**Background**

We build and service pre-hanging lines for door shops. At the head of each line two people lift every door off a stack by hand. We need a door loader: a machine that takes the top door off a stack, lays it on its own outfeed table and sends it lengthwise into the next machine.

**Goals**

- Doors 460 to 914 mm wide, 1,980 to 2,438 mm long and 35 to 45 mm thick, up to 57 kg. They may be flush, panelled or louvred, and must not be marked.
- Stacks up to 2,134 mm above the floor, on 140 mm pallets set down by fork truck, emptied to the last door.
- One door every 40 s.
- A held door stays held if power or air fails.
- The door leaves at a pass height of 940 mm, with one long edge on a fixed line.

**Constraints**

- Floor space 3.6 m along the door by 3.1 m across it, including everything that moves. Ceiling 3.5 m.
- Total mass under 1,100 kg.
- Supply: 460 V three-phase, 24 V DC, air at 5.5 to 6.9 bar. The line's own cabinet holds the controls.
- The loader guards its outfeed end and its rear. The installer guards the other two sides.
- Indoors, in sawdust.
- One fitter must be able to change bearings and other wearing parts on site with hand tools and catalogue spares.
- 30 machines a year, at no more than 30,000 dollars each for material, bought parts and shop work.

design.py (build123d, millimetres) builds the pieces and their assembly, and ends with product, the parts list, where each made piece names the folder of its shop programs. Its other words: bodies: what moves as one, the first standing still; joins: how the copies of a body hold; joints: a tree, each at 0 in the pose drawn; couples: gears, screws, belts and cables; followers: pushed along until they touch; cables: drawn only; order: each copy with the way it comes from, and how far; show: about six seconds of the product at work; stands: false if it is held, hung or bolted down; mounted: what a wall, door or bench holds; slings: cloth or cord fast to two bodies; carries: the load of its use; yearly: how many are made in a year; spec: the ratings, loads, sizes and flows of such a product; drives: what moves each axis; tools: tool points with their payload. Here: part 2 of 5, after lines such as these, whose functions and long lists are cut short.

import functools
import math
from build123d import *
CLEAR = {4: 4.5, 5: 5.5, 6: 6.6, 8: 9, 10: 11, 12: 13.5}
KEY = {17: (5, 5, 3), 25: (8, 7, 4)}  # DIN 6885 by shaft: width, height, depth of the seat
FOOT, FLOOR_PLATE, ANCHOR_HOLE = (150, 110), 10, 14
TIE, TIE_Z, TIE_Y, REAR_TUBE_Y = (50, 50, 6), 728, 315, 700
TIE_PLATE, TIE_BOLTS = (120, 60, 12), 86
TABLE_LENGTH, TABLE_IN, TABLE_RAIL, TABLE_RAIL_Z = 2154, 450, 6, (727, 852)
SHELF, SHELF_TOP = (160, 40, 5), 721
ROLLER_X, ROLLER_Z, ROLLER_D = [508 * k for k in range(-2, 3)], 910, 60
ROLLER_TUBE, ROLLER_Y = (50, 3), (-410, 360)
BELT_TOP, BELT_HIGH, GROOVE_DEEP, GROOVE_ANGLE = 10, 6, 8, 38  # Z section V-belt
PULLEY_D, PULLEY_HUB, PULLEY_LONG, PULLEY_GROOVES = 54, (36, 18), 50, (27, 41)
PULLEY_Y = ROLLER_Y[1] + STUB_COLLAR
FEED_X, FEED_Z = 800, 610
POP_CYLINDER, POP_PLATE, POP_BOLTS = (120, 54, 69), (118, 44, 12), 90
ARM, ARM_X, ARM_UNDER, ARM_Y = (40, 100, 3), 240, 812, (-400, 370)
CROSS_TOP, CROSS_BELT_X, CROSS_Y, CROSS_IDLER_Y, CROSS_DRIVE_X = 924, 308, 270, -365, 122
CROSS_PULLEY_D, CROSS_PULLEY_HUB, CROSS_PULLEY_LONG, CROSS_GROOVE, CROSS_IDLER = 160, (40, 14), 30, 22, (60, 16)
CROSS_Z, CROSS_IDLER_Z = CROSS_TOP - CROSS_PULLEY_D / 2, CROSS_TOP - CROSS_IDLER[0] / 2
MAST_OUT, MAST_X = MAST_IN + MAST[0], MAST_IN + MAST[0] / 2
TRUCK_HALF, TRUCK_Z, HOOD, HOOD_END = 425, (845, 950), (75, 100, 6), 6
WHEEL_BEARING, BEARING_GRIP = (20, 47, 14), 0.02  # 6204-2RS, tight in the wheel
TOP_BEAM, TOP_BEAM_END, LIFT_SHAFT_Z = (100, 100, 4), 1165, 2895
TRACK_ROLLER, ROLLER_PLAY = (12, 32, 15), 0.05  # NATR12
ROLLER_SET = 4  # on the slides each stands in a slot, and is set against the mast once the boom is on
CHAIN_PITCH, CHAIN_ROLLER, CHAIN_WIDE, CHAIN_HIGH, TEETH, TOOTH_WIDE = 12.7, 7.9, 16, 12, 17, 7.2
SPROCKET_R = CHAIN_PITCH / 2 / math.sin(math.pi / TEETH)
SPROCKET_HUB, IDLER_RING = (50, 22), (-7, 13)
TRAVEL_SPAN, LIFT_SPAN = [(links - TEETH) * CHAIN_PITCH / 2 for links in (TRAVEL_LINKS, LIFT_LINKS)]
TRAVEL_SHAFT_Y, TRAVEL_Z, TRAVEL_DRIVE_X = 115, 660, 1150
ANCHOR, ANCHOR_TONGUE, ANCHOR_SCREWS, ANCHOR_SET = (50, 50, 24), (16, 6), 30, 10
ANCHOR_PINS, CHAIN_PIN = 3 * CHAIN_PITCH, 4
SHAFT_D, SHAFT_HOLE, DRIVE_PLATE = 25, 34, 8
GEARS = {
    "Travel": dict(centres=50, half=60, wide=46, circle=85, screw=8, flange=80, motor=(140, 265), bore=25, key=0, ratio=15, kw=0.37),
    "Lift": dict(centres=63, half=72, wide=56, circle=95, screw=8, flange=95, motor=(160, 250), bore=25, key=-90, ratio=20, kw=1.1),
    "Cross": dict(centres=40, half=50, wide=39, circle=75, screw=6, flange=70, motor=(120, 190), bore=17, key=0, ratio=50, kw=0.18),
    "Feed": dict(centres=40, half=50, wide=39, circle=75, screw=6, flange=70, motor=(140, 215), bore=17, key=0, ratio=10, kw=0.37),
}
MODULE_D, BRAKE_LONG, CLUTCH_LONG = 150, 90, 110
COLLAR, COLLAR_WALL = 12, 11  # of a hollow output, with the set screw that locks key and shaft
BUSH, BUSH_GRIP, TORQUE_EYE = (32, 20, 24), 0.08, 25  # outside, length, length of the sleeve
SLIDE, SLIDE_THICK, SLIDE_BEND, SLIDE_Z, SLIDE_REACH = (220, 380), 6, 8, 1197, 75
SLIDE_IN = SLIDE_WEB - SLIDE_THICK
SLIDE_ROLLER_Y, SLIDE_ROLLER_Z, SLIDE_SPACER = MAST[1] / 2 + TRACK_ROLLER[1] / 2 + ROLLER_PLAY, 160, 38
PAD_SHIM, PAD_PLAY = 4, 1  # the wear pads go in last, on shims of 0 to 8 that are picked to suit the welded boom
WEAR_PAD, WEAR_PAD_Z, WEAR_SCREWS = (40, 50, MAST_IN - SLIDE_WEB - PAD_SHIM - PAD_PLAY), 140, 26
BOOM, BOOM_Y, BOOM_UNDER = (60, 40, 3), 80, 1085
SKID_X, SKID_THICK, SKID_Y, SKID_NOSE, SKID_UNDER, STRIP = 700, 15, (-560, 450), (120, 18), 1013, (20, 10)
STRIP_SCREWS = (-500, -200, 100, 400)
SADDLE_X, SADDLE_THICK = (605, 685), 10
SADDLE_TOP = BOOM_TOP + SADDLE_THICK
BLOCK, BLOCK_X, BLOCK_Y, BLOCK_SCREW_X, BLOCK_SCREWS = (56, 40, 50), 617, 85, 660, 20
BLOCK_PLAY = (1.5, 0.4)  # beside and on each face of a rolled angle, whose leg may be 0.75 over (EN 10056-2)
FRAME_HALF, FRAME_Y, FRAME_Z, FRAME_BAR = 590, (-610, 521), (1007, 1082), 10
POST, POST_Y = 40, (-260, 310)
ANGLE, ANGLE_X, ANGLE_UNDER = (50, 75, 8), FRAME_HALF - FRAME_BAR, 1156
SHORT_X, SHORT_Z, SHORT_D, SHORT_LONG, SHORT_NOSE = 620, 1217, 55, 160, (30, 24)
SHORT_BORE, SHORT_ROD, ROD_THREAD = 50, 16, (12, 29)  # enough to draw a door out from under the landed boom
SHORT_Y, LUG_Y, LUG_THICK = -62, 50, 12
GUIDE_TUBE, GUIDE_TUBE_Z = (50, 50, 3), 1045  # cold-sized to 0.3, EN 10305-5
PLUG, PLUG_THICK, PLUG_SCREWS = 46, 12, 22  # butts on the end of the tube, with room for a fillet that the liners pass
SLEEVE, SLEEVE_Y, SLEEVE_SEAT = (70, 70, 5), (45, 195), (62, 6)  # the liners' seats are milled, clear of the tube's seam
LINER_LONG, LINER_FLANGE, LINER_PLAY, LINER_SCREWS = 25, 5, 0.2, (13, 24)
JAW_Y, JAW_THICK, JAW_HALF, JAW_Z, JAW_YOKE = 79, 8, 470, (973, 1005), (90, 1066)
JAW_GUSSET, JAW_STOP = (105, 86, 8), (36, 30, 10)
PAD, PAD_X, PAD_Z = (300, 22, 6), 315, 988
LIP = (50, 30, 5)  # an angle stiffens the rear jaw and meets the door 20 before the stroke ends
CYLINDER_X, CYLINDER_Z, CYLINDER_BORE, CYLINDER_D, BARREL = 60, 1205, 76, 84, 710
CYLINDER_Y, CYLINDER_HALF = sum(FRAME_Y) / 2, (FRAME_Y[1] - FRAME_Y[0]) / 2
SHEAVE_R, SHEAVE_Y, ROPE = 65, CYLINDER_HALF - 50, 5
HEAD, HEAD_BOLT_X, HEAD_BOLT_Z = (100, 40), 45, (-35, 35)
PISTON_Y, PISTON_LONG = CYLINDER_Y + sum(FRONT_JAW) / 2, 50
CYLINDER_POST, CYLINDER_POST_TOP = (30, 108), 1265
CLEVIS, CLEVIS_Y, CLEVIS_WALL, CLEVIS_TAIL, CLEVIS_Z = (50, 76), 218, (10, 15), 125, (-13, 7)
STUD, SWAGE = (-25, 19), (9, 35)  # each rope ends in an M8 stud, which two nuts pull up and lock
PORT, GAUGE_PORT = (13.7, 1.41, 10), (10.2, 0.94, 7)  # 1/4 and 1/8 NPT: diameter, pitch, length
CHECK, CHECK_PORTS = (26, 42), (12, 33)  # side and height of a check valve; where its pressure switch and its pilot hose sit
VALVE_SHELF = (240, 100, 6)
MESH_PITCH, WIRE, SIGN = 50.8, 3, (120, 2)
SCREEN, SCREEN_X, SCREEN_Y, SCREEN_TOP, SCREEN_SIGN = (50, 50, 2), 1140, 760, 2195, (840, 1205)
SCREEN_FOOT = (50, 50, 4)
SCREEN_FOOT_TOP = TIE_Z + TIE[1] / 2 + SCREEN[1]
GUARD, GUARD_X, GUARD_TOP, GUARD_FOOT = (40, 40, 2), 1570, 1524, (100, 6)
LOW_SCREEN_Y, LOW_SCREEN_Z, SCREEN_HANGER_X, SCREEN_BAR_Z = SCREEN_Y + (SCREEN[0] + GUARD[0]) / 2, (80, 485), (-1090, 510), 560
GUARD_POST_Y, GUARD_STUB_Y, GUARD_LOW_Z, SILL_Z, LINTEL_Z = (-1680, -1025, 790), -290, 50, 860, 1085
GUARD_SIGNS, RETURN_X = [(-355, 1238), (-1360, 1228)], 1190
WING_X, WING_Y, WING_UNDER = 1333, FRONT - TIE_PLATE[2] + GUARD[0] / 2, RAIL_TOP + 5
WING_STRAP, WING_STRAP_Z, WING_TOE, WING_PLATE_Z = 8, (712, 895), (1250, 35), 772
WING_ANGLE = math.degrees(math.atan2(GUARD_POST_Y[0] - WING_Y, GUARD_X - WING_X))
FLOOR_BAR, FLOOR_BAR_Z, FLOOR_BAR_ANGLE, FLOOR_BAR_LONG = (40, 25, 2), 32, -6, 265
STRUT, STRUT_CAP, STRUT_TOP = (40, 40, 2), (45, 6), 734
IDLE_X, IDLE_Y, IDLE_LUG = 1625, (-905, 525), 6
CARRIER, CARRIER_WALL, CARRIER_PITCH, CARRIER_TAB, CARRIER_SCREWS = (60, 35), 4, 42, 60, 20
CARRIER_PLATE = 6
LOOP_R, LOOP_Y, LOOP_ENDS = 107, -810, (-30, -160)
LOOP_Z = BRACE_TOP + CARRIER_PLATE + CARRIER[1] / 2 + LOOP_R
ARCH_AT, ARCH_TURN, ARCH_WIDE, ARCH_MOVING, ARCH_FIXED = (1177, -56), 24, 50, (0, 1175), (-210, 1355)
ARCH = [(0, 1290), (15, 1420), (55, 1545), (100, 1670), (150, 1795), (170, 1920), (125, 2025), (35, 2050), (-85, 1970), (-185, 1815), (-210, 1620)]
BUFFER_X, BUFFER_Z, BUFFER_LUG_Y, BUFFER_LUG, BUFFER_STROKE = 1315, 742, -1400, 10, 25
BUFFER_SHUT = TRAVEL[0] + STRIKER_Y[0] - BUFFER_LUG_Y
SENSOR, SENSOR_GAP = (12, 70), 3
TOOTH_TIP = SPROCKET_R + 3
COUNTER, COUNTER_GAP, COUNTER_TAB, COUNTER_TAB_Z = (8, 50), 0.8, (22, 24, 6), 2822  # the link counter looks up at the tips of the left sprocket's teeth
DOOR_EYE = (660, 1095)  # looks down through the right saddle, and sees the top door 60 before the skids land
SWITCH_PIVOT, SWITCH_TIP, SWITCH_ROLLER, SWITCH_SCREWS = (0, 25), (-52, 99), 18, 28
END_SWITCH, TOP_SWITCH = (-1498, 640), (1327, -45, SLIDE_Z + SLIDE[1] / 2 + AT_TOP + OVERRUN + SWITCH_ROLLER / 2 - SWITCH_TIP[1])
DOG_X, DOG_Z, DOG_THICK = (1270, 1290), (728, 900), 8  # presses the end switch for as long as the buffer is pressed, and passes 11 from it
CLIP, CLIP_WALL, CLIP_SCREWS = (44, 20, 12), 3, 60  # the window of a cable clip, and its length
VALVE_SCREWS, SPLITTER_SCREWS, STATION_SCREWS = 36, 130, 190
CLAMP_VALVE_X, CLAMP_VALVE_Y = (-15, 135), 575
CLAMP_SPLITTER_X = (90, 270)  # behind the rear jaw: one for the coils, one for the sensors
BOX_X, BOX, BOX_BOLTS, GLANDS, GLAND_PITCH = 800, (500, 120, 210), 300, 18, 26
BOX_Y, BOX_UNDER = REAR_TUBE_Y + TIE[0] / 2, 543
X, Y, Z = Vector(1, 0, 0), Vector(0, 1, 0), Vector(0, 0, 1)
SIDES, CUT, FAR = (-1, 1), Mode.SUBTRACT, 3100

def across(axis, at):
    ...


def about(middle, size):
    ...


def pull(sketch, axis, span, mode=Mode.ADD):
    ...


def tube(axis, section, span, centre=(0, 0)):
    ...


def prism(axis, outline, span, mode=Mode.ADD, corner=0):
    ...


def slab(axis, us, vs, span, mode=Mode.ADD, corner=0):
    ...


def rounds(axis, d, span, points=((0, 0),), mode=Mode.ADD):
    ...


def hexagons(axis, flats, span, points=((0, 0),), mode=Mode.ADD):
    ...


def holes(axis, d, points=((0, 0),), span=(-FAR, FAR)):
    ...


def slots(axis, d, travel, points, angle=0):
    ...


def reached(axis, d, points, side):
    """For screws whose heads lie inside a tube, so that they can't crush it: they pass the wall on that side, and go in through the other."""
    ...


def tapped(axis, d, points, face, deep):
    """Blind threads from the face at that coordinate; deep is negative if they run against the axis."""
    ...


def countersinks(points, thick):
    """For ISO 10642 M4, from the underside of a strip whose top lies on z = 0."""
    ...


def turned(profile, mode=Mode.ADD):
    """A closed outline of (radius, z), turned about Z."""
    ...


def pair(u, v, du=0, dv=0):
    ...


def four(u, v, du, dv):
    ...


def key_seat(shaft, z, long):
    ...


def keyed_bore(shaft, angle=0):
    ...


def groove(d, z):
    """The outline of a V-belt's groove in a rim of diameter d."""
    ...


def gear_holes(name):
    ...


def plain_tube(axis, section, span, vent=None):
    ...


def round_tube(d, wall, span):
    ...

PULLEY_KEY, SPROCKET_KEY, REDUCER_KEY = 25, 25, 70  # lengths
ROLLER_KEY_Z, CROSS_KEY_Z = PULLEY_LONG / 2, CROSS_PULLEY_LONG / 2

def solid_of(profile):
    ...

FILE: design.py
def arch_tab_reach(face, root):
    """From the carrier's middle to the upright plane x = root, along a tab whose face lies so far along the carrier's plane."""
    turn = math.radians(ARCH_TURN)
    return (root - ARCH_AT[0] + face * math.sin(turn)) / math.cos(turn)


ARCH_TABS = [ARCH_FIXED[0] + (CARRIER[1] + CARRIER_PLATE) / 2, ARCH_MOVING[0] - (CARRIER[1] + CARRIER_PLATE) / 2]
ARCH_TAB_REACH = [arch_tab_reach(face, root) for face, root in zip(ARCH_TABS, (MAST_OUT, SLIDE_IN))]


def arch_tab(reach):
    """A flat bar square to the carrier's plane, mitred to the plate that it is welded to."""
    half = CARRIER_PLATE / 2
    mitre = half * math.tan(math.radians(ARCH_TURN))
    with BuildPart() as part:
        prism("Z", [(-ARCH_WIDE / 2, -half), (reach - mitre, -half), (reach + mitre, half), (-ARCH_WIDE / 2, half)], about(0, CARRIER_TAB))
        holes("Y", 5, pair(0, 0, CARRIER_SCREWS))
    return part.part


def make_arch_bracket():
    return arch_tab(ARCH_TAB_REACH[0])


def make_switch_dog():
    (inner, outer), (low, top), heel = DOG_X, DOG_Z, TRUCK_Z[0] + 5
    with BuildPart() as part:
        prism("Y", [(inner, low), (outer, low), (outer, heel), (MAST_OUT, heel), (MAST_OUT, top), (inner, top)], (0, DOG_THICK), corner=2)
    return part.part


def make_switch_plate():
    with BuildPart() as part:
        slab("Y", (MAST_OUT - TOP_SWITCH[0], 27), about(0, 70), (0, CARRIER_PLATE), corner=3)
        holes("Y", 4, pair(0, 0, SWITCH_SCREWS))
    return part.part


# ================================================================ Boom

def make_slide():
    """A channel bent from plate: its web's outside lies on x = 0, and its flanges reach round the mast."""
    half, wall = SLIDE[0] / 2, SLIDE_THICK
    with BuildPart() as part:
        prism("Z", [(0, -half), (SLIDE_REACH, -half), (SLIDE_REACH, wall - half), (wall, wall - half), (wall, half - wall), (SLIDE_REACH, half - wall),
                    (SLIDE_REACH, half), (0, half)], about(0, SLIDE[1]))
        corners = part.edges().filter_by(Axis.Z).group_by(Axis.X)
        fillet(corners[1], SLIDE_BEND)
        fillet(part.edges().filter_by(Axis.Z).group_by(Axis.X)[0], SLIDE_BEND + wall)
        slots("X", CLEAR[12], ROLLER_SET, four(0, 0, 2 * SLIDE_ROLLER_Y, 2 * SLIDE_ROLLER_Z))
        slots("X", CLEAR[8], ANCHOR_SET, pair(0, 0, dv=ANCHOR_SCREWS), 90)
        holes("X", CLEAR[6], [p for s in SIDES for p in pair(0, s * WEAR_PAD_Z, dv=WEAR_SCREWS)])
    return part.part


def make_wear_pad():
    with BuildPart() as part:
        slab("Z", about(0, WEAR_PAD[1]), about(0, WEAR_PAD[0]), (0, WEAR_PAD[2]))
        holes("Z", 6, pair(0, 0, WEAR_SCREWS))
    return part.part


def make_pad_shim():
    with BuildPart() as part:
        slab("Z", about(0, WEAR_PAD[1]), about(0, WEAR_PAD[0]), (0, PAD_SHIM), corner=2)
        holes("Z", CLEAR[6], pair(0, 0, WEAR_SCREWS))
    return part.part


def make_boom_tube():
    return plain_tube("X", BOOM, (-SLIDE_IN, SLIDE_IN), "Z")


def make_carrier_tab():
    return arch_tab(ARCH_TAB_REACH[1])


def make_skid():
    (y0, y1), (run, tip) = SKID_Y, SKID_NOSE
    with BuildPart() as part:
        prism("X", [(y0, SKID_UNDER), (y1, SKID_UNDER), (y1, SKID_UNDER + tip), (y1 - run, BOOM_UNDER), (y0 + run, BOOM_UNDER), (y0, SKID_UNDER + tip)],
              about(0, SKID_THICK), corner=4)
        tapped("Z", 4, [(0, y) for y in STRIP_SCREWS], SKID_UNDER, 14)
    return part.part


def make_skid_strip():
    with BuildPart() as part:
        slab("Y", about(0, STRIP[0]), (-STRIP[1], 0), (SKID_Y[0] + 5, SKID_Y[1] - 5))
        countersinks([(0, y) for y in STRIP_SCREWS], STRIP[1])
    return part.part


def make_saddle():
    with BuildPart() as part:
        slab("Z", SADDLE_X, about(0, SLIDE[0]), (0, SADDLE_THICK), corner=4)
        holes("Z", 8, [p for s in SIDES for p in pair(BLOCK_SCREW_X, s * BLOCK_Y, dv=BLOCK_SCREWS)])
        holes("Z", SENSOR[0], [(DOOR_EYE[0], 0)])
    return part.part


BLOCK_HOLES = pair(BLOCK_SCREW_X - BLOCK_X, 0, dv=BLOCK_SCREWS)
BLOCK_SLOT = (ANGLE_X + ANGLE[0] + BLOCK_PLAY[0] - BLOCK_X, ANGLE_UNDER - SADDLE_TOP - BLOCK_PLAY[1], ANGLE[2] + 2 * BLOCK_PLAY[1])  # deep, floor, high


def make_slide_block():
    deep, floor, high = BLOCK_SLOT
    with BuildPart() as part:
        slab("Z", (0, BLOCK[0]), about(0, BLOCK[1]), (0, BLOCK[2]))
        slab("Y", (0, deep), (floor, floor + high), (-FAR, FAR), CUT)
        holes("Z", CLEAR[8], BLOCK_HOLES)
    return part.part


def make_cylinder_bracket():
    inner, foot, knee, top = ANGLE_X + ANGLE[2] + 2, ANGLE_X + ANGLE[0] + 4, ANGLE_UNDER + ANGLE[2] + 6, SHORT_Z + 28
    with BuildPart() as part:
        prism("Y", [(foot, SADDLE_TOP), (SADDLE_X[1] - 8, SADDLE_TOP), (SHORT_X + 28, top), (inner, top), (inner, knee), (foot, knee)], about(0, LUG_THICK),
              corner=3)
        holes("Y", SHORT_NOSE[0] + 0.5, [(SHORT_X, SHORT_Z)])
    return part.part


# ================================================================ Clamp

def make_front_bar():
    with BuildPart() as part:
        slab("Y", (-FRAME_HALF, FRAME_HALF), FRAME_Z, (0, FRAME_BAR))
        holes("Y", CLEAR[8], pair(0, GUIDE_TUBE_Z, dv=PLUG_SCREWS))
    return part.part


def make_rear_jaw():
    with BuildPart() as part:
        slab("Y", (-FRAME_HALF, FRAME_HALF), (JAW_Z[0], FRAME_Z[1]), (0, FRAME_BAR))
        holes("Y", 4, [p for x in CLAMP_SPLITTER_X for p in pair(x, GUIDE_TUBE_Z, SPLITTER_SCREWS)])
        holes("Y", CLEAR[8], pair(0, GUIDE_TUBE_Z, dv=PLUG_SCREWS))
    return part.part


def make_rear_lip():
    wide, high, wall = LIP
    with BuildPart() as part:
        prism("Y", [(0, 0), (wide, 0), (wide, wall), (wall, wall), (wall, high), (0, high)], (-JAW_HALF, JAW_HALF))
    return part.part


def make_side_bar():
    with BuildPart() as part:
        slab("Y", about(0, FRAME_BAR), FRAME_Z, FRAME_Y)
    return part.part


def make_frame_post():
    with BuildPart() as part:
        slab("Z", about(0, POST), about(0, POST), (FRAME_Z[0], ANGLE_UNDER))
        tapped("Z", 10, [(0, 0)], ANGLE_UNDER, -22)
    return part.part


def make_guide_angle():
    wide, high, wall = ANGLE
    span = POST_Y[1] - POST_Y[0]
    with BuildPart() as part:
        prism("Y", [(0, 0), (wide, 0), (wide, wall), (wall, wall), (wall, high), (0, high)], about(0, span + POST))
        holes("Z", CLEAR[10], pair(FRAME_BAR + POST / 2, 0, dv=span))
    return part.part


def make_rod_lug():
    inner, toe, foot, rim = ANGLE_X + ANGLE[2], ANGLE_X + ANGLE[0], ANGLE_UNDER + ANGLE[2], 18
    with BuildPart() as part:
        prism("Y", [(inner, foot), (toe, foot), (SHORT_X + rim, SHORT_Z - rim), (SHORT_X + rim, SHORT_Z + rim), (inner, SHORT_Z + rim)], about(0, LUG_THICK),
              corner=2)
        holes("Y", CLEAR[ROD_THREAD[0]], [(SHORT_X, SHORT_Z)])
    return part.part


def make_cylinder_post():
    with BuildPart() as part:
        slab("Y", CYLINDER_POST, (FRAME_Z[1], CYLINDER_POST_TOP), (-FRAME_BAR, 0), corner=2)
        holes("Y", CLEAR[10], [(HEAD_BOLT_X, CYLINDER_Z + z) for z in HEAD_BOLT_Z])
    return part.part


def make_valve_shelf():
    (x0, x1), y0, step = about(CYLINDER_X, VALVE_SHELF[0]), FRAME_Y[1], CYLINDER_X - CYLINDER_POST[0]
    with BuildPart() as part:
        prism("Z", [(x0, y0), (step, y0), (step, y0 + 25), (x1, y0 + 25), (x1, y0 + VALVE_SHELF[1]), (x0, y0 + VALVE_SHELF[1])], (0, VALVE_SHELF[2]), corner=4)
        holes("Z", 4, [p for x in CLAMP_VALVE_X for p in pair(x, CLAMP_VALVE_Y, VALVE_SCREWS)])
    return part.part


def make_guide_tube():
    return plain_tube("Y", GUIDE_TUBE, (FRAME_Y[0] + PLUG_THICK, FRAME_Y[1] - PLUG_THICK))


def make_tube_plug():
    with BuildPart() as part:
        slab("Z", about(0, PLUG), about(0, PLUG), (0, PLUG_THICK), corner=GUIDE_TUBE[2] + 1)
        holes("Z", 8, pair(0, 0, PLUG_SCREWS))
    return part.part


def make_jaw_stop():
    with BuildPart() as part:
        slab("Y", about(0, JAW_STOP[0]), (0, JAW_STOP[2]), (0, JAW_STOP[1]))
    return part.part


LINER_HOLES = [p for t, y in zip(SIDES, SLEEVE_Y) for p in pair(y - t * LINER_SCREWS[0], 0, dv=LINER_SCREWS[1])]
SEAT_DEEP = LINER_LONG + 1


def make_jaw_sleeve():
    side, corner = SLEEVE_SEAT
    with BuildPart() as part:
        tube("Y", SLEEVE, SLEEVE_Y)
        for t, y in zip(SIDES, SLEEVE_Y):
            slab("Y", about(0, side), about(0, side), sorted((y, y - t * SEAT_DEEP)), CUT, corner)
        holes("X", 5, LINER_HOLES, (-FAR, 0))
    return part.part


LINER_OUT, LINER_IN = (SLEEVE_SEAT[0] - 0.08, SLEEVE_SEAT[1]), (GUIDE_TUBE[0] + 2 * LINER_PLAY, 2 * GUIDE_TUBE[2])  # side, corner


def make_jaw_liner():
    """The tips of two screws in the sleeve keep it in."""
    with BuildPart() as part:
        slab("Z", about(0, SLEEVE[0] - 2), about(0, SLEEVE[0] - 2), (-LINER_FLANGE, 0), corner=2 * SLEEVE[2])
        slab("Z", about(0, LINER_OUT[0]), about(0, LINER_OUT[0]), (0, LINER_LONG), corner=LINER_OUT[1])
        slab("Z", about(0, LINER_IN[0]), about(0, LINER_IN[0]), (-FAR, FAR), CUT, corner=LINER_IN[1])
        holes("X", 5.1, pair(0, LINER_SCREWS[0], LINER_SCREWS[1]), (-FAR, 0))
    return part.part


def make_jaw_plate():
    """A lip for the door's edge, with a yoke that is welded round the sleeve."""
    (low, top), (foot, peak), half, seat = JAW_Z, JAW_YOKE, SLEEVE[0] / 2, GUIDE_TUBE_Z - SLEEVE[1] / 2
    side = [(JAW_HALF, low), (JAW_HALF, top), (foot, top), (half + 12, peak), (half, peak), (half, seat)]
    with BuildPart() as part:
        prism("Y", side + [(-x, z) for x, z in side[::-1]], (-JAW_THICK, 0), corner=3)
    return part.part


def make_jaw_gusset():
    wide, nose, thick = JAW_GUSSET
    side = [(JAW_HALF, 0), (JAW_HALF, -20), (JAW_HALF - nose, -wide)]
    with BuildPart() as part:
        prism("Z", side + [(-x, y) for x, y in side[::-1]], (-thick, 0), corner=2)
    return part.part


def make_rope_clevis():
    """A frame with the ropes' nuts in its window, and a tail that is welded along the sleeve."""
    inner, outer, (front, rear), (side, end) = SLEEVE[0] / 2, SLEEVE[0] / 2 + CLEVIS[0], about(CLEVIS_Y, CLEVIS[1]), CLEVIS_WALL
    with BuildPart() as part:
        prism("Z", [(inner, CLEVIS_TAIL), (inner + side, CLEVIS_TAIL), (inner + side, front), (outer, front), (outer, rear), (inner, rear)], CLEVIS_Z, corner=3)
        slab("Z", (inner + side, outer - side), (front + end, rear - end), (-FAR, FAR), CUT, corner=3)
        holes("Y", CLEAR[8], [(CYLINDER_X, 0)])
    return part.part


def make_jaw_pad():
    with BuildPart() as part:
        slab("Z", about(0, PAD[0]), about(0, PAD[1]), (0, PAD[2]), corner=4)
    return part.part


# ================================================================ Guards

def make_screen_foot():
    with BuildPart() as part:
        tube("Y", SCREEN_FOOT, (TIE_Y - TIE[0] / 2, SCREEN_Y + SCREEN[0] / 2))
        reached("Z", 6, [(0, TIE_Y), (0, REAR_TUBE_Y)], -1)
    return part.part


def make_screen_post():
    return plain_tube("Z", SCREEN, (SCREEN_FOOT_TOP, SCREEN_TOP))


def make_screen_rail():
    return plain_tube("X", SCREEN, about(0, 2 * SCREEN_X - SCREEN[0]), "Z")


def make_screen_hanger():
    return plain_tube("Z", GUARD, (LOW_SCREEN_Z[1] + GUARD[1] / 2, SCREEN_FOOT_TOP + SCREEN[1]))


def make_screen_bar():
    return plain_tube("X", GUARD, between_posts(*SCREEN_HANGER_X), "Z")


def make_low_screen_rail():
    return plain_tube("X", GUARD, about(0, 2 * SCREEN_X))


def make_low_screen_stile():
    return plain_tube("Z", GUARD, between_posts(*LOW_SCREEN_Z), "Y")


def make_sign_plate():
    with BuildPart() as part:
        slab("Z", about(0, SIGN[0]), about(0, SIGN[0]), (0, SIGN[1]), corner=2)
    return part.part


def between_posts(first, second):
    return first + GUARD[0] / 2, second - GUARD[0] / 2


def make_guard_post():
    return plain_tube("Z", GUARD, (GUARD_FOOT[1], GUARD_TOP))


def make_guard_stub():
    return plain_tube("Z", GUARD, between_posts(GUARD_LOW_Z, SILL_Z), "Y")


def make_short_guard_rail():
    return plain_tube("Y", GUARD, between_posts(*GUARD_POST_Y[:2]), "Z")


def make_long_guard_rail():
    return plain_tube("Y", GUARD, between_posts(*GUARD_POST_Y[1:]), "Z")


def make_return_rail():
    return plain_tube("X", GUARD, between_posts(RETURN_X, GUARD_X), "Z")


def make_guard_foot():
    with BuildPart() as part:
        slab("Z", (-25, GUARD_FOOT[0] - 25), about(0, 60), (0, GUARD_FOOT[1]), corner=5)
        holes("Z", ANCHOR_HOLE, [(GUARD_FOOT[0] - 50, 0)])
    return part.part


def make_floor_bar():
    with BuildPart() as part:
        tube("X", FLOOR_BAR, (0, FLOOR_BAR_LONG + FLOOR_BAR[0]))
        split(bisect_by=Plane((FLOOR_BAR_LONG, 0, 0), z_dir=-X.rotate(Axis.Z, -FLOOR_BAR_ANGLE)))
    return part.part


def make_guard_strut():
    return plain_tube("Z", STRUT, (STRUT_CAP[1], STRUT_TOP), "Y")


def make_wing_post():
    return plain_tube("Z", GUARD, (WING_UNDER, GUARD_TOP))


def make_strut_cap():
    with BuildPart() as part:
        slab("Z", about(0, STRUT_CAP[0]), about(0, STRUT_CAP[0]), (0, STRUT_CAP[1]), corner=5)
    return part.part


def make_wing_strap():
    """Ties the wing's post and strut to the end of the right side frame."""
    (inner, outer), (low, top), (toe, high), cap = about(WING_X, GUARD[0]), WING_STRAP_Z, WING_TOE, STRUT_TOP + STRUT_CAP[1]
    with BuildPart() as part:
        prism("Y", [(inner, low), (outer, low), (outer, top), (inner, top), (inner, cap + high), (toe, cap + high), (toe, cap), (inner, cap)],
              (-WING_STRAP, 0), corner=3)
        holes("Y", CLEAR[10], pair(WING_X, WING_PLATE_Z, dv=TIE_BOLTS))
    return part.part


WING_LONG = (GUARD_X - WING_X - GUARD[0]) / math.cos(math.radians(WING_ANGLE))


def make_wing_rail():
    normal = X.rotate(Axis.Z, -WING_ANGLE)
    with BuildPart() as part:
        tube("X", GUARD, (-GUARD[0], WING_LONG + GUARD[0]))
        split(bisect_by=Plane((0, 0, 0), z_dir=normal))
        split(bisect_by=Plane((WING_LONG, 0, 0), z_dir=-normal))
    return part.part


def make_idle_roller_lug():
    inner, low = GUARD_X + GUARD[0] / 2 - IDLE_X, SILL_Z - GUARD[1] / 2 - ROLLER_Z
    with BuildPart() as part:
        prism("Y", [(inner, low), (0, low), (28, -20), (28, 24), (inner, 24)], about(0, IDLE_LUG), corner=6)
        holes("Y", CLEAR[8])
    return part.part


# ================================================================ Bought units, to their catalogue sizes

def mesh(cells_x, cells_y):
    """Welded wire mesh in two layers, with the middle of its first wires on the axes."""
    long, high = cells_x * MESH_PITCH, cells_y * MESH_PITCH
    with BuildPart() as part:
        with BuildSketch():
            with Locations(*[(i * MESH_PITCH, high / 2) for i in range(cells_x + 1)]):
                Rectangle(WIRE, high + 2 * WIRE)
        with BuildSketch(Plane.XY.offset(WIRE)):
            with Locations(*[(long / 2, j * MESH_PITCH) for j in range(cells_y + 1)]):
                Rectangle(long + 2 * WIRE, WIRE)
        extrude(amount=WIRE, clean=False)
    return part.part


MESHES = {"Screen mesh": (45, 26), "Front mesh": (12, 29), "Upper mesh": (35, 8), "Lower mesh": (35, 16), "Return mesh": (7, 29), "Wing mesh": (12, 5),
          "Strut mesh": (17, 6), "Low mesh": (44, 8)}


def make_roller_sleeve():
    with BuildPart() as part:
        rounds("Z", ROLLER_D, (ROLLER_Y[0] + 6, ROLLER_Y[1] - 6))
        holes("Z", ROLLER_TUBE[0] + 0.1)
    return part.part


def race(bore, ring, span, track, middle, play=0.0):
    r, t = ring / 2 + play, track / 2 + play
    return [(bore / 2, span[0]), (r, span[0]), (r, middle - 3 - play), (t, middle - 3 - play), (t, middle + 3 + play), (r, middle + 3 + play), (r, span[1]),
            (bore / 2, span[1])]


def inner_ring(bore, ring, span, track, middle):
    with BuildPart() as part:
        turned(race(bore, ring, span, track, middle))
    return part.part


def room_for_ring(ring, track, middle):
    turned(race(0, ring, (-FAR, FAR), track, middle, 0.04), CUT)


def flange_bearing(size):
    ear = (size["long"] - size["bolts"]) / 2
    lean = math.acos((size["wide"] / 2 - ear) / (size["bolts"] / 2))
    side = [(size["bolts"] / 2 + ear * math.cos(lean), ear * math.sin(lean)), (size["wide"] / 2 * math.cos(lean), size["wide"] / 2 * math.sin(lean))]
    upper = side + [(-x, y) for x, y in side[::-1]]
    with BuildPart() as part:
        prism("Z", upper + [(x, -y) for x, y in upper[::-1]], (0, size["flange"]))
        rounds("Z", 2 * ear, (0, size["flange"]), pair(0, 0, size["bolts"]))
        rounds("Z", size["wide"], (0, size["flange"]))
        rounds("Z", size["wide"] - 6, (0, size["deep"]))
        holes("Z", CLEAR[size["screw"]], pair(0, 0, size["bolts"]))
        room_for_ring(size["ring"], size["ring"] + 10, size["deep"] / 2)
    return part.part


LOCK_SCREW = 5


def lock_z(size):
    return (size["deep"] + size["over"]) / 2


def flange_insert(size):
    """It slides onto the shaft, and a set screw locks it."""
    with BuildPart() as part:
        turned(race(size["bore"], size["ring"], (3, size["over"]), size["ring"] + 10, size["deep"] / 2))
        holes("Y", LOCK_SCREW, [(0, lock_z(size))], (0, FAR))
    return part.part


def make_wheel_bearing_inner():
    with BuildPart() as part:
        rounds("Z", 28.6, (0, WHEEL_BEARING[2]))
        holes("Z", WHEEL_BEARING[0])
    return part.part


def make_wheel_bearing_outer():
    with BuildPart() as part:
        rounds("Z", WHEEL_BEARING[1], (0, WHEEL_BEARING[2]))
        holes("Z", 28.7)
    return part.part


def make_track_roller():
    with BuildPart() as part:
        rounds("Z", TRACK_ROLLER[1], (0.5, TRACK_ROLLER[2] - 0.5))
        room_for_ring(19, 25, TRACK_ROLLER[2] / 2)
    return part.part


def make_track_roller_ring():
    return inner_ring(TRACK_ROLLER[0] + 0.05, 19, (0, TRACK_ROLLER[2]), 25, TRACK_ROLLER[2] / 2)


def make_belt_idler():
    with BuildPart() as part:
        rounds("Z", CROSS_IDLER[0], about(0, CROSS_IDLER[1] - 1))
        turned(groove(CROSS_IDLER[0], 0), CUT)
        room_for_ring(19, 28, 0)
    return part.part


def make_belt_idler_ring():
    return inner_ring(12.05, 19, about(0, CROSS_IDLER[1]), 28, 0)


def make_idle_roller():
    with BuildPart() as part:
        rounds("Z", ROLLER_D, (IDLE_Y[0] + 22, IDLE_Y[1] - 22))
        room_for_ring(17, 30, IDLE_Y[0] + 32)
    return part.part


def make_idle_axle():
    with BuildPart() as part:
        turned(race(0, 17, IDLE_Y, 30, IDLE_Y[0] + 32))
        holes("Z", 8, span=(IDLE_Y[0], IDLE_Y[0] + 18))
        holes("Z", 8, span=(IDLE_Y[1] - 18, IDLE_Y[1]))
    return part.part


def teeth():
    with BuildSketch(across("Z", -TOOTH_WIDE / 2)) as sketch:
        Circle(TOOTH_TIP)
        with PolarLocations(SPROCKET_R, TEETH):
            Circle(CHAIN_ROLLER / 2 + 0.04, mode=CUT)
        with PolarLocations(SPROCKET_R + 3.5, TEETH):
            Circle(CHAIN_ROLLER / 2 + 0.9, mode=CUT)
    pull(sketch, "Z", about(0, TOOTH_WIDE))


SPROCKET_SCREW_Z = SPROCKET_HUB[1] - 7


def make_sprocket():
    """One set screw bears on the key, and one on the shaft."""
    with BuildPart() as part:
        teeth()
        rounds("Z", SPROCKET_HUB[0], (0, SPROCKET_HUB[1]))
        keyed_bore(SHAFT_D)
        holes("X", 6, [(0, SPROCKET_SCREW_Z)])
    return part.part


def make_idler_sprocket():
    with BuildPart() as part:
        teeth()
        rounds("Z", 44, about(0, 12))
        room_for_ring(24, 34, 0)
    return part.part


def make_idler_ring():
    return inner_ring(12.05, 24, IDLER_RING, 34, 0)


def chain(span, anchor):
    """A loop round sprockets at x = 0 and x = -span, with its anchor at x = -anchor."""
    wrap = [math.tau * k / TEETH for k in range(-4, 5)]
    pins = [(side * SPROCKET_R * math.cos(a) - span * (side < 0), SPROCKET_R * math.sin(a)) for side in SIDES for a in wrap]
    start = 22 + (anchor + CHAIN_PITCH / 2 - 22) % CHAIN_PITCH
    pins += [(-start - k * CHAIN_PITCH, side * SPROCKET_R) for side in SIDES for k in range(int((span - 22 - start) / CHAIN_PITCH) + 1)]
    with BuildPart() as part:
        rounds("Z", CHAIN_ROLLER, about(0, CHAIN_WIDE), [(x, y) for x, y in pins if y < 0 or abs(x + anchor) > ANCHOR[0] / 2])
        rounds("Z", CHAIN_PIN, about(0, CHAIN_WIDE), pair(-anchor, SPROCKET_R, ANCHOR_PINS))
        with BuildSketch(Plane.XY.offset(-6.5), Plane.XY.offset(4)):
            with Locations((-span / 2, 0)):
                SlotCenterToCenter(span, 2 * SPROCKET_R + CHAIN_HIGH)
                SlotCenterToCenter(span, 2 * SPROCKET_R - CHAIN_HIGH, mode=CUT)
        extrude(amount=2.5)
    return part.part


def make_travel_chain():
    return chain(TRAVEL_SPAN, TRAVEL_SHAFT_Y)


def make_lift_chain():
    return chain(LIFT_SPAN, LIFT_SHAFT_Z - SLIDE_Z)


def belt(first, second, span):
    """A V-belt flush in rims of those diameters, at x = 0 and x = span."""
    sine = (first - second) / 2 / span
    normal = Vector(sine, math.sqrt(1 - sine * sine))
    a, b = normal * first / 2, X * span + normal * second / 2
    top, under = BELT_TOP / 2 - 0.02, BELT_TOP / 2 - 0.02 - BELT_HIGH * math.tan(math.radians(GROOVE_ANGLE / 2))
    with BuildPart() as part:
        with BuildLine() as path:
            Line(a, b)
            ThreePointArc(b, (span + second / 2, 0), (b.X, -b.Y))
            Line((b.X, -b.Y), (a.X, -a.Y))
            ThreePointArc((a.X, -a.Y), (-first / 2, 0), a)
        with BuildSketch(Plane(a, x_dir=normal, z_dir=b - a)):
            Polygon((0, -top), (0, top), (-BELT_HIGH, under), (-BELT_HIGH, -under), align=None)
        sweep(path=path.wire())
    return part.part


def make_roller_belt():
    return belt(PULLEY_D, PULLEY_D, ROLLER_X[1] - ROLLER_X[0])


def make_feed_belt():
    return belt(PULLEY_D, PULLEY_D, math.hypot(ROLLER_X[-1] - FEED_X, ROLLER_Z - FEED_Z))


def make_cross_belt():
    return belt(CROSS_PULLEY_D, CROSS_IDLER[0], math.hypot(CROSS_Y - CROSS_IDLER_Y, CROSS_Z - CROSS_IDLER_Z))


def key(shaft_d, long):
    with BuildPart() as part:
        with BuildSketch():
            SlotOverall(long - 0.1, KEY[shaft_d][0] - 0.02)
        extrude(amount=KEY[shaft_d][1])
    return part.part


# A gearmotor's output turns about Z; its worm and motor lie along X, at y = -centres. Size 40 is ordered with a 17 output.

WORM_D = 19


def motor_face(name):
    return GEARS[name]["flange"] + (BRAKE_LONG + CLUTCH_LONG) * (name == "Lift")


def reducer(name):
    g = GEARS[name]
    worm, half, wide = [(-g["centres"], 0)], g["half"], g["wide"]
    with BuildPart() as part:
        slab("Z", (-half, half), (-g["centres"] - 32, half), about(0, 2 * wide - 8), corner=12)
        for x in (-0.6, 0, 0.6):  # cooling ribs
            slab("Z", about(x * half, 4), (-g["centres"] - 35, -g["centres"]), about(0, 2 * wide - 20))
        rounds("Z", g["circle"] + 16, (-wide, wide))
        rounds("X", 58, (0, g["flange"]), worm)
        rounds("X", 0.75 * g["motor"][0], (g["flange"] - 8, g["flange"]), worm)
        hexagons("X", 10, (g["flange"] - 12, g["flange"]), four(*worm[0], 0.43 * g["motor"][0], 0.43 * g["motor"][0]))
        holes("Z", g["bore"] + 14.1)
        holes("Z", 2 * g["centres"] - WORM_D + 2, span=about(0, 20.1))
        holes("X", WORM_D + 0.1, worm, (7.95 - half, FAR))
        holes("Z", g["screw"], gear_holes(name), (wide - 16, FAR))
    return part.part


def collar_z(name):
    return -GEARS[name]["wide"] - COLLAR / 2


def to_key(name):
    return X.rotate(Axis.Z, GEARS[name]["key"])


def output(name):
    g = GEARS[name]
    with BuildPart() as part:
        rounds("Z", g["bore"] + 14, (-g["wide"], g["wide"]))
        rounds("Z", 2 * g["centres"] - WORM_D - 1, about(0, 20))
        if name == "Feed":
            end = g["wide"] + TABLE_IN - PULLEY_Y
            rounds("Z", g["bore"], (0, end))
            key_seat(g["bore"], end - ROLLER_KEY_Z, PULLEY_KEY)
        else:
            rounds("Z", g["bore"] + 14, (-g["wide"] - COLLAR, 0))
            rounds("Z", g["bore"] + 2 * COLLAR_WALL, about(collar_z(name), COLLAR - 2))
            keyed_bore(g["bore"], g["key"])
            with Locations(on(Z * collar_z(name), to_key(name), Z)):
                Cylinder(3, g["bore"] + COLLAR_WALL, align=(Align.CENTER, Align.CENTER, Align.MIN), mode=CUT)
    return part.part

def motor(name):
    g, face = GEARS[name], motor_face(name)
    (d, long), y = g["motor"], -g["centres"]
    axis = [(y, 0)]
    with BuildPart() as part:
        rounds("X", 0.75 * d, (face, face + 16), axis)
        with BuildSketch(across("X", face + 16)) as fins:
            with Locations(*axis):
                Circle(d / 2 - 10)
                with PolarLocations(d / 2 - 8, 20):
                    Rectangle(14, 3)
        pull(fins, "X", (0, long - 76))
        rounds("X", d, (face + long - 60, face + long), axis)  # fan cowl
        fillet(part.edges().filter_by(GeomType.CIRCLE).sort_by(Axis.X)[-1], 14)
        holes("X", 7, [(y + r * math.cos(k * math.tau / n), r * math.sin(k * math.tau / n)) for r, n in ((18, 8), (33, 14)) for k in range(n)],
              (face + long - 5, FAR))
        slab("Z", (face + 35, face + 115), about(y, 76), (-d / 2 - 33, 12 - d / 2), corner=8)  # terminal box
        hexagons("X", 22, (face + 115, face + 133), [(y, -d / 2 - 17)])
        holes("X", WORM_D + 0.1, axis, (0, face + long - 30))
        holes("X", d / 2 + 0.6, axis, (face + 29.95, face + long - 69.95))
    return part.part


def rotor(name):
    g, face = GEARS[name], motor_face(name)
    axis = [(-g["centres"], 0)]
    with BuildPart() as part:
        rounds("X", WORM_D, (8 - g["half"], face + g["motor"][1] - 32), axis)
        rounds("X", g["motor"][0] / 2, (face + 30, face + g["motor"][1] - 70), axis)
        if name == "Lift":  # the discs of the brake and the clutch
            for x in (g["flange"] + BRAKE_LONG / 2, face - CLUTCH_LONG / 2):
                rounds("X", MODULE_D - 36, about(x, 14), axis)
    return part.part


def module(start, long):
    axis = [(-GEARS["Lift"]["centres"], 0)]
    with BuildPart() as part:
        rounds("X", MODULE_D - 12, (start, start + long), axis)
        for x in (6, long / 2 - 15, long / 2 + 15, long - 6):
            rounds("X", MODULE_D, about(start + x, 12), axis)
        hexagons("Y", 14, (axis[0][0] - MODULE_D / 2 - 14, axis[0][0] - 60), [(start + long / 2, 0)])  # 1/4 NPT air port
        holes("X", WORM_D + 0.1, axis)
        holes("X", MODULE_D - 34, axis, about(start + long / 2, 14.6))
    return part.part


def make_lift_brake():
    return module(GEARS["Lift"]["flange"], BRAKE_LONG)


def make_lift_clutch():
    return module(GEARS["Lift"]["flange"] + BRAKE_LONG, CLUTCH_LONG)


BUSH_RUBBER = (18, 29)


def make_bush_shell():
    return round_tube(BUSH[0] + BUSH_GRIP, (BUSH[0] + BUSH_GRIP - BUSH_RUBBER[1]) / 2, about(BUSH[2] / 2, BUSH[1]))


def make_bush_rubber():
    return round_tube(BUSH_RUBBER[1], (BUSH_RUBBER[1] - BUSH_RUBBER[0]) / 2, about(BUSH[2] / 2, BUSH[1]))


def make_bush_sleeve():
    return round_tube(BUSH_RUBBER[0], 2.9, (0, BUSH[2]))


HEAD_Y, REED = (BARREL + HEAD[1]) / 2, (30, 7)
BARREL_REED = (CYLINDER_D / 2 + REED[1], BARREL / 2 - 40, 0)  # closes when the front jaw is open


def make_cable_cylinder():
    """Its barrel lies along Y. Each head carries a sheave on an arm, and the arm's end is bolted to a post."""
    side, thick = HEAD
    with BuildPart() as part:
        rounds("Y", CYLINDER_D, about(0, BARREL))
        for s in SIDES:
            span = lambda a, b: sorted((s * a, s * b))
            slab("Y", about(0, side), about(0, side), span(BARREL / 2, BARREL / 2 + thick), corner=10)
            hexagons("Y", 13, span(BARREL / 2 - 6, BARREL / 2 + thick + 6), four(0, 0, 76, 76))
            prism("X", [(s * (BARREL / 2 + thick), 50), (s * CYLINDER_HALF, 50), (s * CYLINDER_HALF, -55), (s * (SHEAVE_Y + 10), -90),
                        (s * (BARREL / 2 + thick), -90)], span(-14, -58))
            slab("Z", span(30, -14), span(BARREL / 2 + thick, SHEAVE_Y + 5), (10, 50))
            slab("Z", span(30, -14), span(BARREL / 2 + thick, SHEAVE_Y - SHEAVE_R - 8), (-90, 10))
            for y in (BARREL / 2 + thick + 42, SHEAVE_Y - 4):  # ribs
                slab("Z", span(38, 30), span(y - 5, y + 5), (10, 50))
            rounds("X", 19, span(-14, 14), [(s * SHEAVE_Y, -SHEAVE_R)])
            rounds("X", 30, span(-14, -10.05), [(s * SHEAVE_Y, -SHEAVE_R)])
            hexagons("X", 24, span(10.05, 22), [(s * SHEAVE_Y, -SHEAVE_R)])
            holes("X", PORT[0], [(s * HEAD_Y, 0)], (side / 2 - PORT[2] - 2, side / 2))
            holes("Y", 10, [(-s * HEAD_BOLT_X, z) for z in HEAD_BOLT_Z], span(CYLINDER_HALF - 22, CYLINDER_HALF))
        slab("X", about(BARREL_REED[1], REED[0]), about(0, REED[1]), (0, BARREL_REED[0]))
        holes("Y", CYLINDER_BORE, span=about(0, BARREL))
        holes("Y", ROPE + 1)
    return part.part


def make_check_valve():
    """It screws into a cylinder's port, and lets air out only while its pilot hose has pressure or its button is pressed."""
    side, high = CHECK
    with BuildPart() as part:
        rounds("Z", PORT[0], (-PORT[2], 0))
        slab("Z", about(0, side), about(0, side), (0, high), corner=3)
        rounds("Z", 14, (high, high + 12))  # hose
        rounds("Y", 9, (-side / 2 - 12, 0), [(0, CHECK_PORTS[1])])  # pilot hose
        rounds("X", 9, (-side / 2 - 8, 0), [(0, high / 2)])  # bleed button
        holes("Y", GAUGE_PORT[0], [(0, CHECK_PORTS[0])], (-FAR, GAUGE_PORT[2] + 2 - side / 2))
    return part.part


PRESSURE_SWITCH = 52


def make_pressure_switch():
    with BuildPart() as part:
        rounds("Z", GAUGE_PORT[0], (-GAUGE_PORT[2], 0))
        hexagons("Z", 17, (0, 8))
        rounds("Z", 19, (8, PRESSURE_SWITCH - 12))
        rounds("Z", 12, (8, PRESSURE_SWITCH))  # M12 plug
    return part.part


def make_rope_stud():
    (tip, neck), (d, long) = STUD, SWAGE
    with BuildPart() as part:
        solid_of([(3.4, tip), (4, tip + 0.6), (4, neck), (d / 2, neck), (d / 2, neck + long)])
        hexagons("Z", 10, (neck, neck + 8))  # held here, so that the rope doesn't twist
    return part.part


def make_piston():
    r, half = CYLINDER_BORE / 2, PISTON_LONG / 2
    end = [(0, half), (12, half), (12, half - 8), (r - 0.05, half - 8), (r - 0.05, half - 14), (r - 2, half - 14), (r - 2, 5), (r - 0.05, 5)]  # cushion, cup, guide ring
    with BuildPart() as part:
        turned(end + [(x, -z) for x, z in end[::-1]])
    return part.part


def make_sheave():
    rim, root = SHEAVE_R + 2, SHEAVE_R - ROPE / 2 - 0.3
    face = [(9.55, 10), (18, 10), (22, 5), (rim - 14, 5), (rim - 10, 8), (rim, 8), (rim, 5), (root, 2.5)]
    with BuildPart() as part:
        turned(face + [(x, -z) for x, z in face[::-1]])
    return part.part


SHORT_PORTS, SHORT_REED = (-14, 14 - SHORT_LONG), (SHORT_D / 2 + REED[1] - 1, 0, -48)  # it closes when the rear jaw is open


def make_short_cylinder():
    with BuildPart() as part:
        rounds("Z", SHORT_D - 2, (-SHORT_LONG, 0))
        for z in SHORT_PORTS:
            rounds("Z", SHORT_D, about(z, 28))
        hexagons("X", 12, (0, SHORT_D / 2 + 12), [(0, z) for z in SHORT_PORTS])
        slab("X", about(0, REED[1]), about(SHORT_REED[2], REED[0]), (0, SHORT_REED[0]))
        rounds("Z", SHORT_NOSE[0], (0, SHORT_NOSE[1]))
        holes("Z", SHORT_BORE, span=(28 - SHORT_LONG, -28))
        holes("Z", SHORT_ROD + 0.1, span=(-30, FAR))
    return part.part


def make_short_rod():
    shoulder = LUG_Y - SHORT_Y
    with BuildPart() as part:
        rounds("Z", SHORT_BORE - 0.1, (-50, -29))
        rounds("Z", SHORT_ROD, (-30, shoulder))
        rounds("Z", ROD_THREAD[0], (shoulder, shoulder + ROD_THREAD[1]))
    return part.part


def make_nose_nut():
    with BuildPart() as part:
        hexagons("Z", 41, (0, 10))
        holes("Z", SHORT_NOSE[0])
    return part.part


POP_RODS, POP_REED = pair(0, 0, 62), (-35, -POP_CYLINDER[1] / 2 - REED[1], 50)


def make_pop_cylinder():
    long, wide, high = POP_CYLINDER
    with BuildPart() as part:
        slab("Z", about(0, long), about(0, wide), (0, high), corner=4)
        hexagons("Y", 12, (-wide / 2 - 12, 0), [(0, 14), (0, high - 14)])  # meter-out throttles, which keep the two cylinders in step
        slab("Y", about(POP_REED[0], REED[1]), (POP_REED[2] - REED[0], POP_REED[2] + 5), (POP_REED[1], 0))  # switch for down and up
        holes("Z", 40, span=(8, high - 14))
        holes("Z", 14.1, [(0, 0)], (20, FAR))
        holes("Z", 14.1, POP_RODS, (4, FAR))
        holes("Z", 8, pair(0, 0, POP_BOLTS), (0, 16))
    return part.part


def make_pop_plate():
    top = ARM_UNDER - SHELF_TOP
    with BuildPart() as part:
        slab("Z", about(0, POP_PLATE[0]), about(0, POP_PLATE[1]), (top - POP_PLATE[2], top), corner=4)
        rounds("Z", 14, (9, top), POP_RODS + [(0, 0)])
        rounds("Z", 39.9, (9, 28))
        holes("Z", 8, pair(0, 0, POP_BOLTS))
    return part.part


def carrier(curve, tabs, wide):
    """A cable carrier along a curve in XY; tabs gives the side of the curve on which each end is screwed down."""
    high, wall, long = CARRIER[1], CARRIER_WALL, curve.length
    links = round((long - 2 * CARRIER_TAB) / CARRIER_PITCH)
    stations = [CARRIER_TAB + (long - 2 * CARRIER_TAB) * (k + 0.5) / links for k in range(links)]
    frame = lambda s, off=0: Location(curve @ (s / long), (0, 0, math.degrees(math.atan2((curve % (s / long)).Y, (curve % (s / long)).X)))) * Pos(0, off)
    flat = lambda place: (place.position.X, place.position.Y)
    block = lambda place, u, v: [flat(place * Pos(a * u / 2, b * v / 2)) for a, b in ((-1, -1), (1, -1), (1, 1), (-1, 1))]
    edge = lambda side: [flat(frame(s, side * (high / 2 - 8))) for s in (0, CARRIER_TAB, *stations, long - CARRIER_TAB, long)]
    ends = (CARRIER_TAB / 2, long - CARRIER_TAB / 2)
    feet = [frame(s, side * (high - wall) / 2) for s, side in zip(ends, tabs)]
    plates = [edge(-1) + edge(1)[::-1]] + [block(frame(s), CARRIER_PITCH - 12, high) for s in stations] + [block(frame(s), CARRIER_TAB, high) for s in ends]
    bars = [block(frame(s, side * (high - wall) / 2), CARRIER_PITCH - 22, wall) for s in stations for side in SIDES] + [block(foot, CARRIER_TAB, wall)
        for foot in feet]
    with BuildPart() as part:
        with BuildSketch(Plane.XY.offset(-wide / 2), Plane.XY.offset(wide / 2 - wall)):
            for outline in plates:
                Polygon(*outline, align=None)
        extrude(amount=wall, dir=Z)
        with BuildSketch(Plane.XY.offset(wall - wide / 2)):
            for outline in bars:
                Polygon(*outline, align=None)
        extrude(amount=wide - 2 * wall, dir=Z)
        with Locations(*[foot * Pos(0, 0, s * CARRIER_SCREWS / 2) * Rot(90, 0, 0) for foot in feet for s in SIDES]):
            Cylinder(CLEAR[5] / 2, wall + 2, mode=CUT)
    return part.part


def loop_curve():
    with BuildLine() as curve:
        Line((LOOP_ENDS[0], LOOP_Z - LOOP_R), (LOOP_Y, LOOP_Z - LOOP_R))
        ThreePointArc((LOOP_Y, LOOP_Z - LOOP_R), (LOOP_Y - LOOP_R, LOOP_Z), (LOOP_Y, LOOP_Z + LOOP_R))
        Line((LOOP_Y, LOOP_Z + LOOP_R), (LOOP_ENDS[1], LOOP_Z + LOOP_R))
    return curve.wire()


def arch_curve():
    with BuildLine() as curve:
        Line(ARCH_FIXED, ARCH[-1])
        Spline(*ARCH[::-1], tangents=[(0, 1), (0, -1)])
        Line(ARCH[0], ARCH_MOVING)
    return curve.wire()


def make_travel_carrier():
    return carrier(loop_curve(), (1, 1), CARRIER[0])


def make_lift_carrier():
    return carrier(arch_curve(), (-1, -1), ARCH_WIDE)


BUFFER_NOSE = BUFFER_SHUT - 11


def make_buffer():
    with BuildPart() as part:
        solid_of([(5, -26), (5, 0), (12, 0), (14, 6), (14, 132), (8, 140), (8, BUFFER_NOSE)])
        holes("Z", 16.1, span=(80, 125.05))
        holes("Z", 8.1, span=(100, FAR))
    return part.part


def make_buffer_rod():
    cap = BUFFER_NOSE + BUFFER_STROKE
    with BuildPart() as part:
        solid_of([(8, 110), (8, 125), (4, 125), (4, cap), (13, cap), (13, cap + 8), (10, cap + 11)])
    return part.part


def make_lever_switch():
    """It is screwed down on z = 0."""
    with BuildPart() as part:
        slab("Z", (-20, 20), (-38, 12), (0, 30), corner=4)
        slab("Z", (-14, 14), (12, 38), (0, 28), corner=4)
        hexagons("Y", 16, (-52, -38), [(0, 15)])
        holes("Z", CLEAR[4], pair(0, 0, SWITCH_SCREWS))
        holes("Z", 8.06, [SWITCH_PIVOT], (8, FAR))
        holes("Z", 14.2, [SWITCH_PIVOT], (11.95, 16.05))
    return part.part


def make_switch_lever():
    """It leans toward -X, and a spring in the switch brings it back."""
    with BuildPart() as part:
        rounds("Z", 8, (9, 30), [SWITCH_PIVOT])
        rounds("Z", 14, (12, 16), [SWITCH_PIVOT])
        rounds("Z", 16, (28.1, 35), [SWITCH_PIVOT])
        (a, b), (u, v) = SWITCH_PIVOT, SWITCH_TIP
        prism("Z", [(a - 4, b - 3), (a + 4, b + 3), (u + 4, v + 3), (u - 4, v - 3)], (31, 35))
        rounds("Z", SWITCH_ROLLER, (31, 66), [SWITCH_TIP])
    return part.part


def make_sensor():
    with BuildPart() as part:
        rounds("Z", SENSOR[0], (0, SENSOR[1] - 10))
        rounds("Z", 10, (0, SENSOR[1]))  # M12 plug
    return part.part


def make_link_counter():
    with BuildPart() as part:
        rounds("Z", COUNTER[0], (0, COUNTER[1] - 6))
        rounds("Z", 6.5, (0, COUNTER[1]))  # M8 plug
    return part.part


VALVE_OUTLETS, VALVE_HIGH = (-24, -12, 12, 24), 22


def valve(coils):
    """Five ports: the supply between two mufflers toward -Y, twin fittings of A and B toward +Y, the coils at the ends.
    Fittings without a hose are plugged."""
    middle = VALVE_HIGH / 2
    with BuildPart() as part:
        slab("Z", (-36, 36), (-17, 17), (0, VALVE_HIGH), corner=2)
        for s in coils:
            slab("Z", about(52 * s, 32), (-15, 15), (0, 30), corner=3)
            slab("Z", about(53 * s, 22), (-11, 11), (30, 48), corner=3)  # plug
        rounds("Y", 10, (17, 33), [(x, middle) for x in VALVE_OUTLETS])
        rounds("Y", 11, (-52, -17), [(0, middle)])
        rounds("X", 13, (-14, 14), [(-52, middle)])  # tee
        rounds("Y", 13, (-42, -17), pair(0, middle, 44))
        holes("Z", CLEAR[4], pair(0, 0, VALVE_SCREWS))
    return part.part


def make_valve():
    return valve([1])


def make_jaw_valve():
    return valve(SIDES)


SPLITTER_PORTS = [20 * k - 40 for k in range(5)]


def make_splitter():
    with BuildPart() as part:
        slab("Z", about(0, SPLITTER_SCREWS + 14), about(0, 40), (0, 8), corner=5)
        slab("Z", about(0, 110), about(0, 40), (0, 22), corner=5)
        rounds("Y", 14, (-34, 0), [(x, 12) for x in SPLITTER_PORTS])
        rounds("Y", 16, (0, 36), [(0, 12)])
        holes("Z", CLEAR[4], pair(0, 0, SPLITTER_SCREWS))
    return part.part


def make_cable_clip():
    """The leads run along Y, and are tied to it."""
    (wide, high, long), wall = CLIP, CLIP_WALL
    with BuildPart() as part:
        slab("Z", about(0, CLIP_SCREWS + long), about(0, long), (0, 2 * wall), corner=4)
        slab("Y", about(0, wide + 2 * wall), (0, high + wall), about(0, long))
        slab("Y", about(0, wide), (-wall, high), (-FAR, FAR), CUT, corner=2)
        holes("Z", CLEAR[4], pair(0, 0, CLIP_SCREWS))
    return part.part


LUG_END = (22, 0, 3)


def make_earth_lug():
    with BuildPart() as part:
        rounds("Z", 12, (0, 1))
        slab("Z", (0, 12), (-2.5, 2.5), (0, 1))
        rounds("X", 5.5, (9, LUG_END[0]), [LUG_END[1:]])
        holes("Z", 6.4)
    return part.part


def make_stop_station():
    with BuildPart() as part:
        slab("Z", about(0, STATION_SCREWS + 16), about(0, 30), (0, 8), corner=5)
        slab("Z", about(0, 170), about(0, 70), (0, 55), corner=6)
        rounds("Z", 24, (55, 64), [(x, 0) for x in (-18, 20, 58)])  # access request, lift disable, reset
        hexagons("Y", 16, (-49, -35), [(0, 20)])
        holes("Z", CLEAR[4], pair(0, 0, STATION_SCREWS))
    return part.part


def make_stop_button():
    with BuildPart() as part:
        solid_of([(11, 0), (11, 14), (20, 14), (20, 21), (14, 26)])
    return part.part


GLAND_X = [BOX_X + GLAND_PITCH * (k - (GLANDS - 1) / 2) for k in range(GLANDS)]
GLAND_Y, TERMINAL_Z = BOX_Y + 30, BOX_UNDER + 80


def make_terminal_box():
    long, deep, high = BOX
    glands = [(x - BOX_X, GLAND_Y - BOX_Y) for x in GLAND_X]
    with BuildPart() as part:
        slab("Y", about(0, long), (0, high), (0, deep), corner=4)
        slab("Y", about(0, long - 4), (2, high - 2), (2, deep), CUT, corner=2)
        hexagons("Z", 22, (-18, 0), glands)
        holes("Z", 11, glands, (-20, 3))
        holes("Y", CLEAR[6], pair(0, TIE_Z - BOX_UNDER, BOX_BOLTS))
        rounds("Y", 12, (deep - 16, deep), four(0, high / 2, long - 14, high - 14))
        holes("Y", 4, four(0, high / 2, long - 14, high - 14), (deep - 14, deep))
        for z in (60, 150):  # keyed sockets for the cabinet's power and signal leads
            slab("X", about(deep / 2, 44), about(z, 72), (long / 2, long / 2 + 28), corner=5)
            slab("X", about(deep / 2, 30), about(z, 56), (long / 2 + 14, FAR), CUT, corner=3)
    return part.part
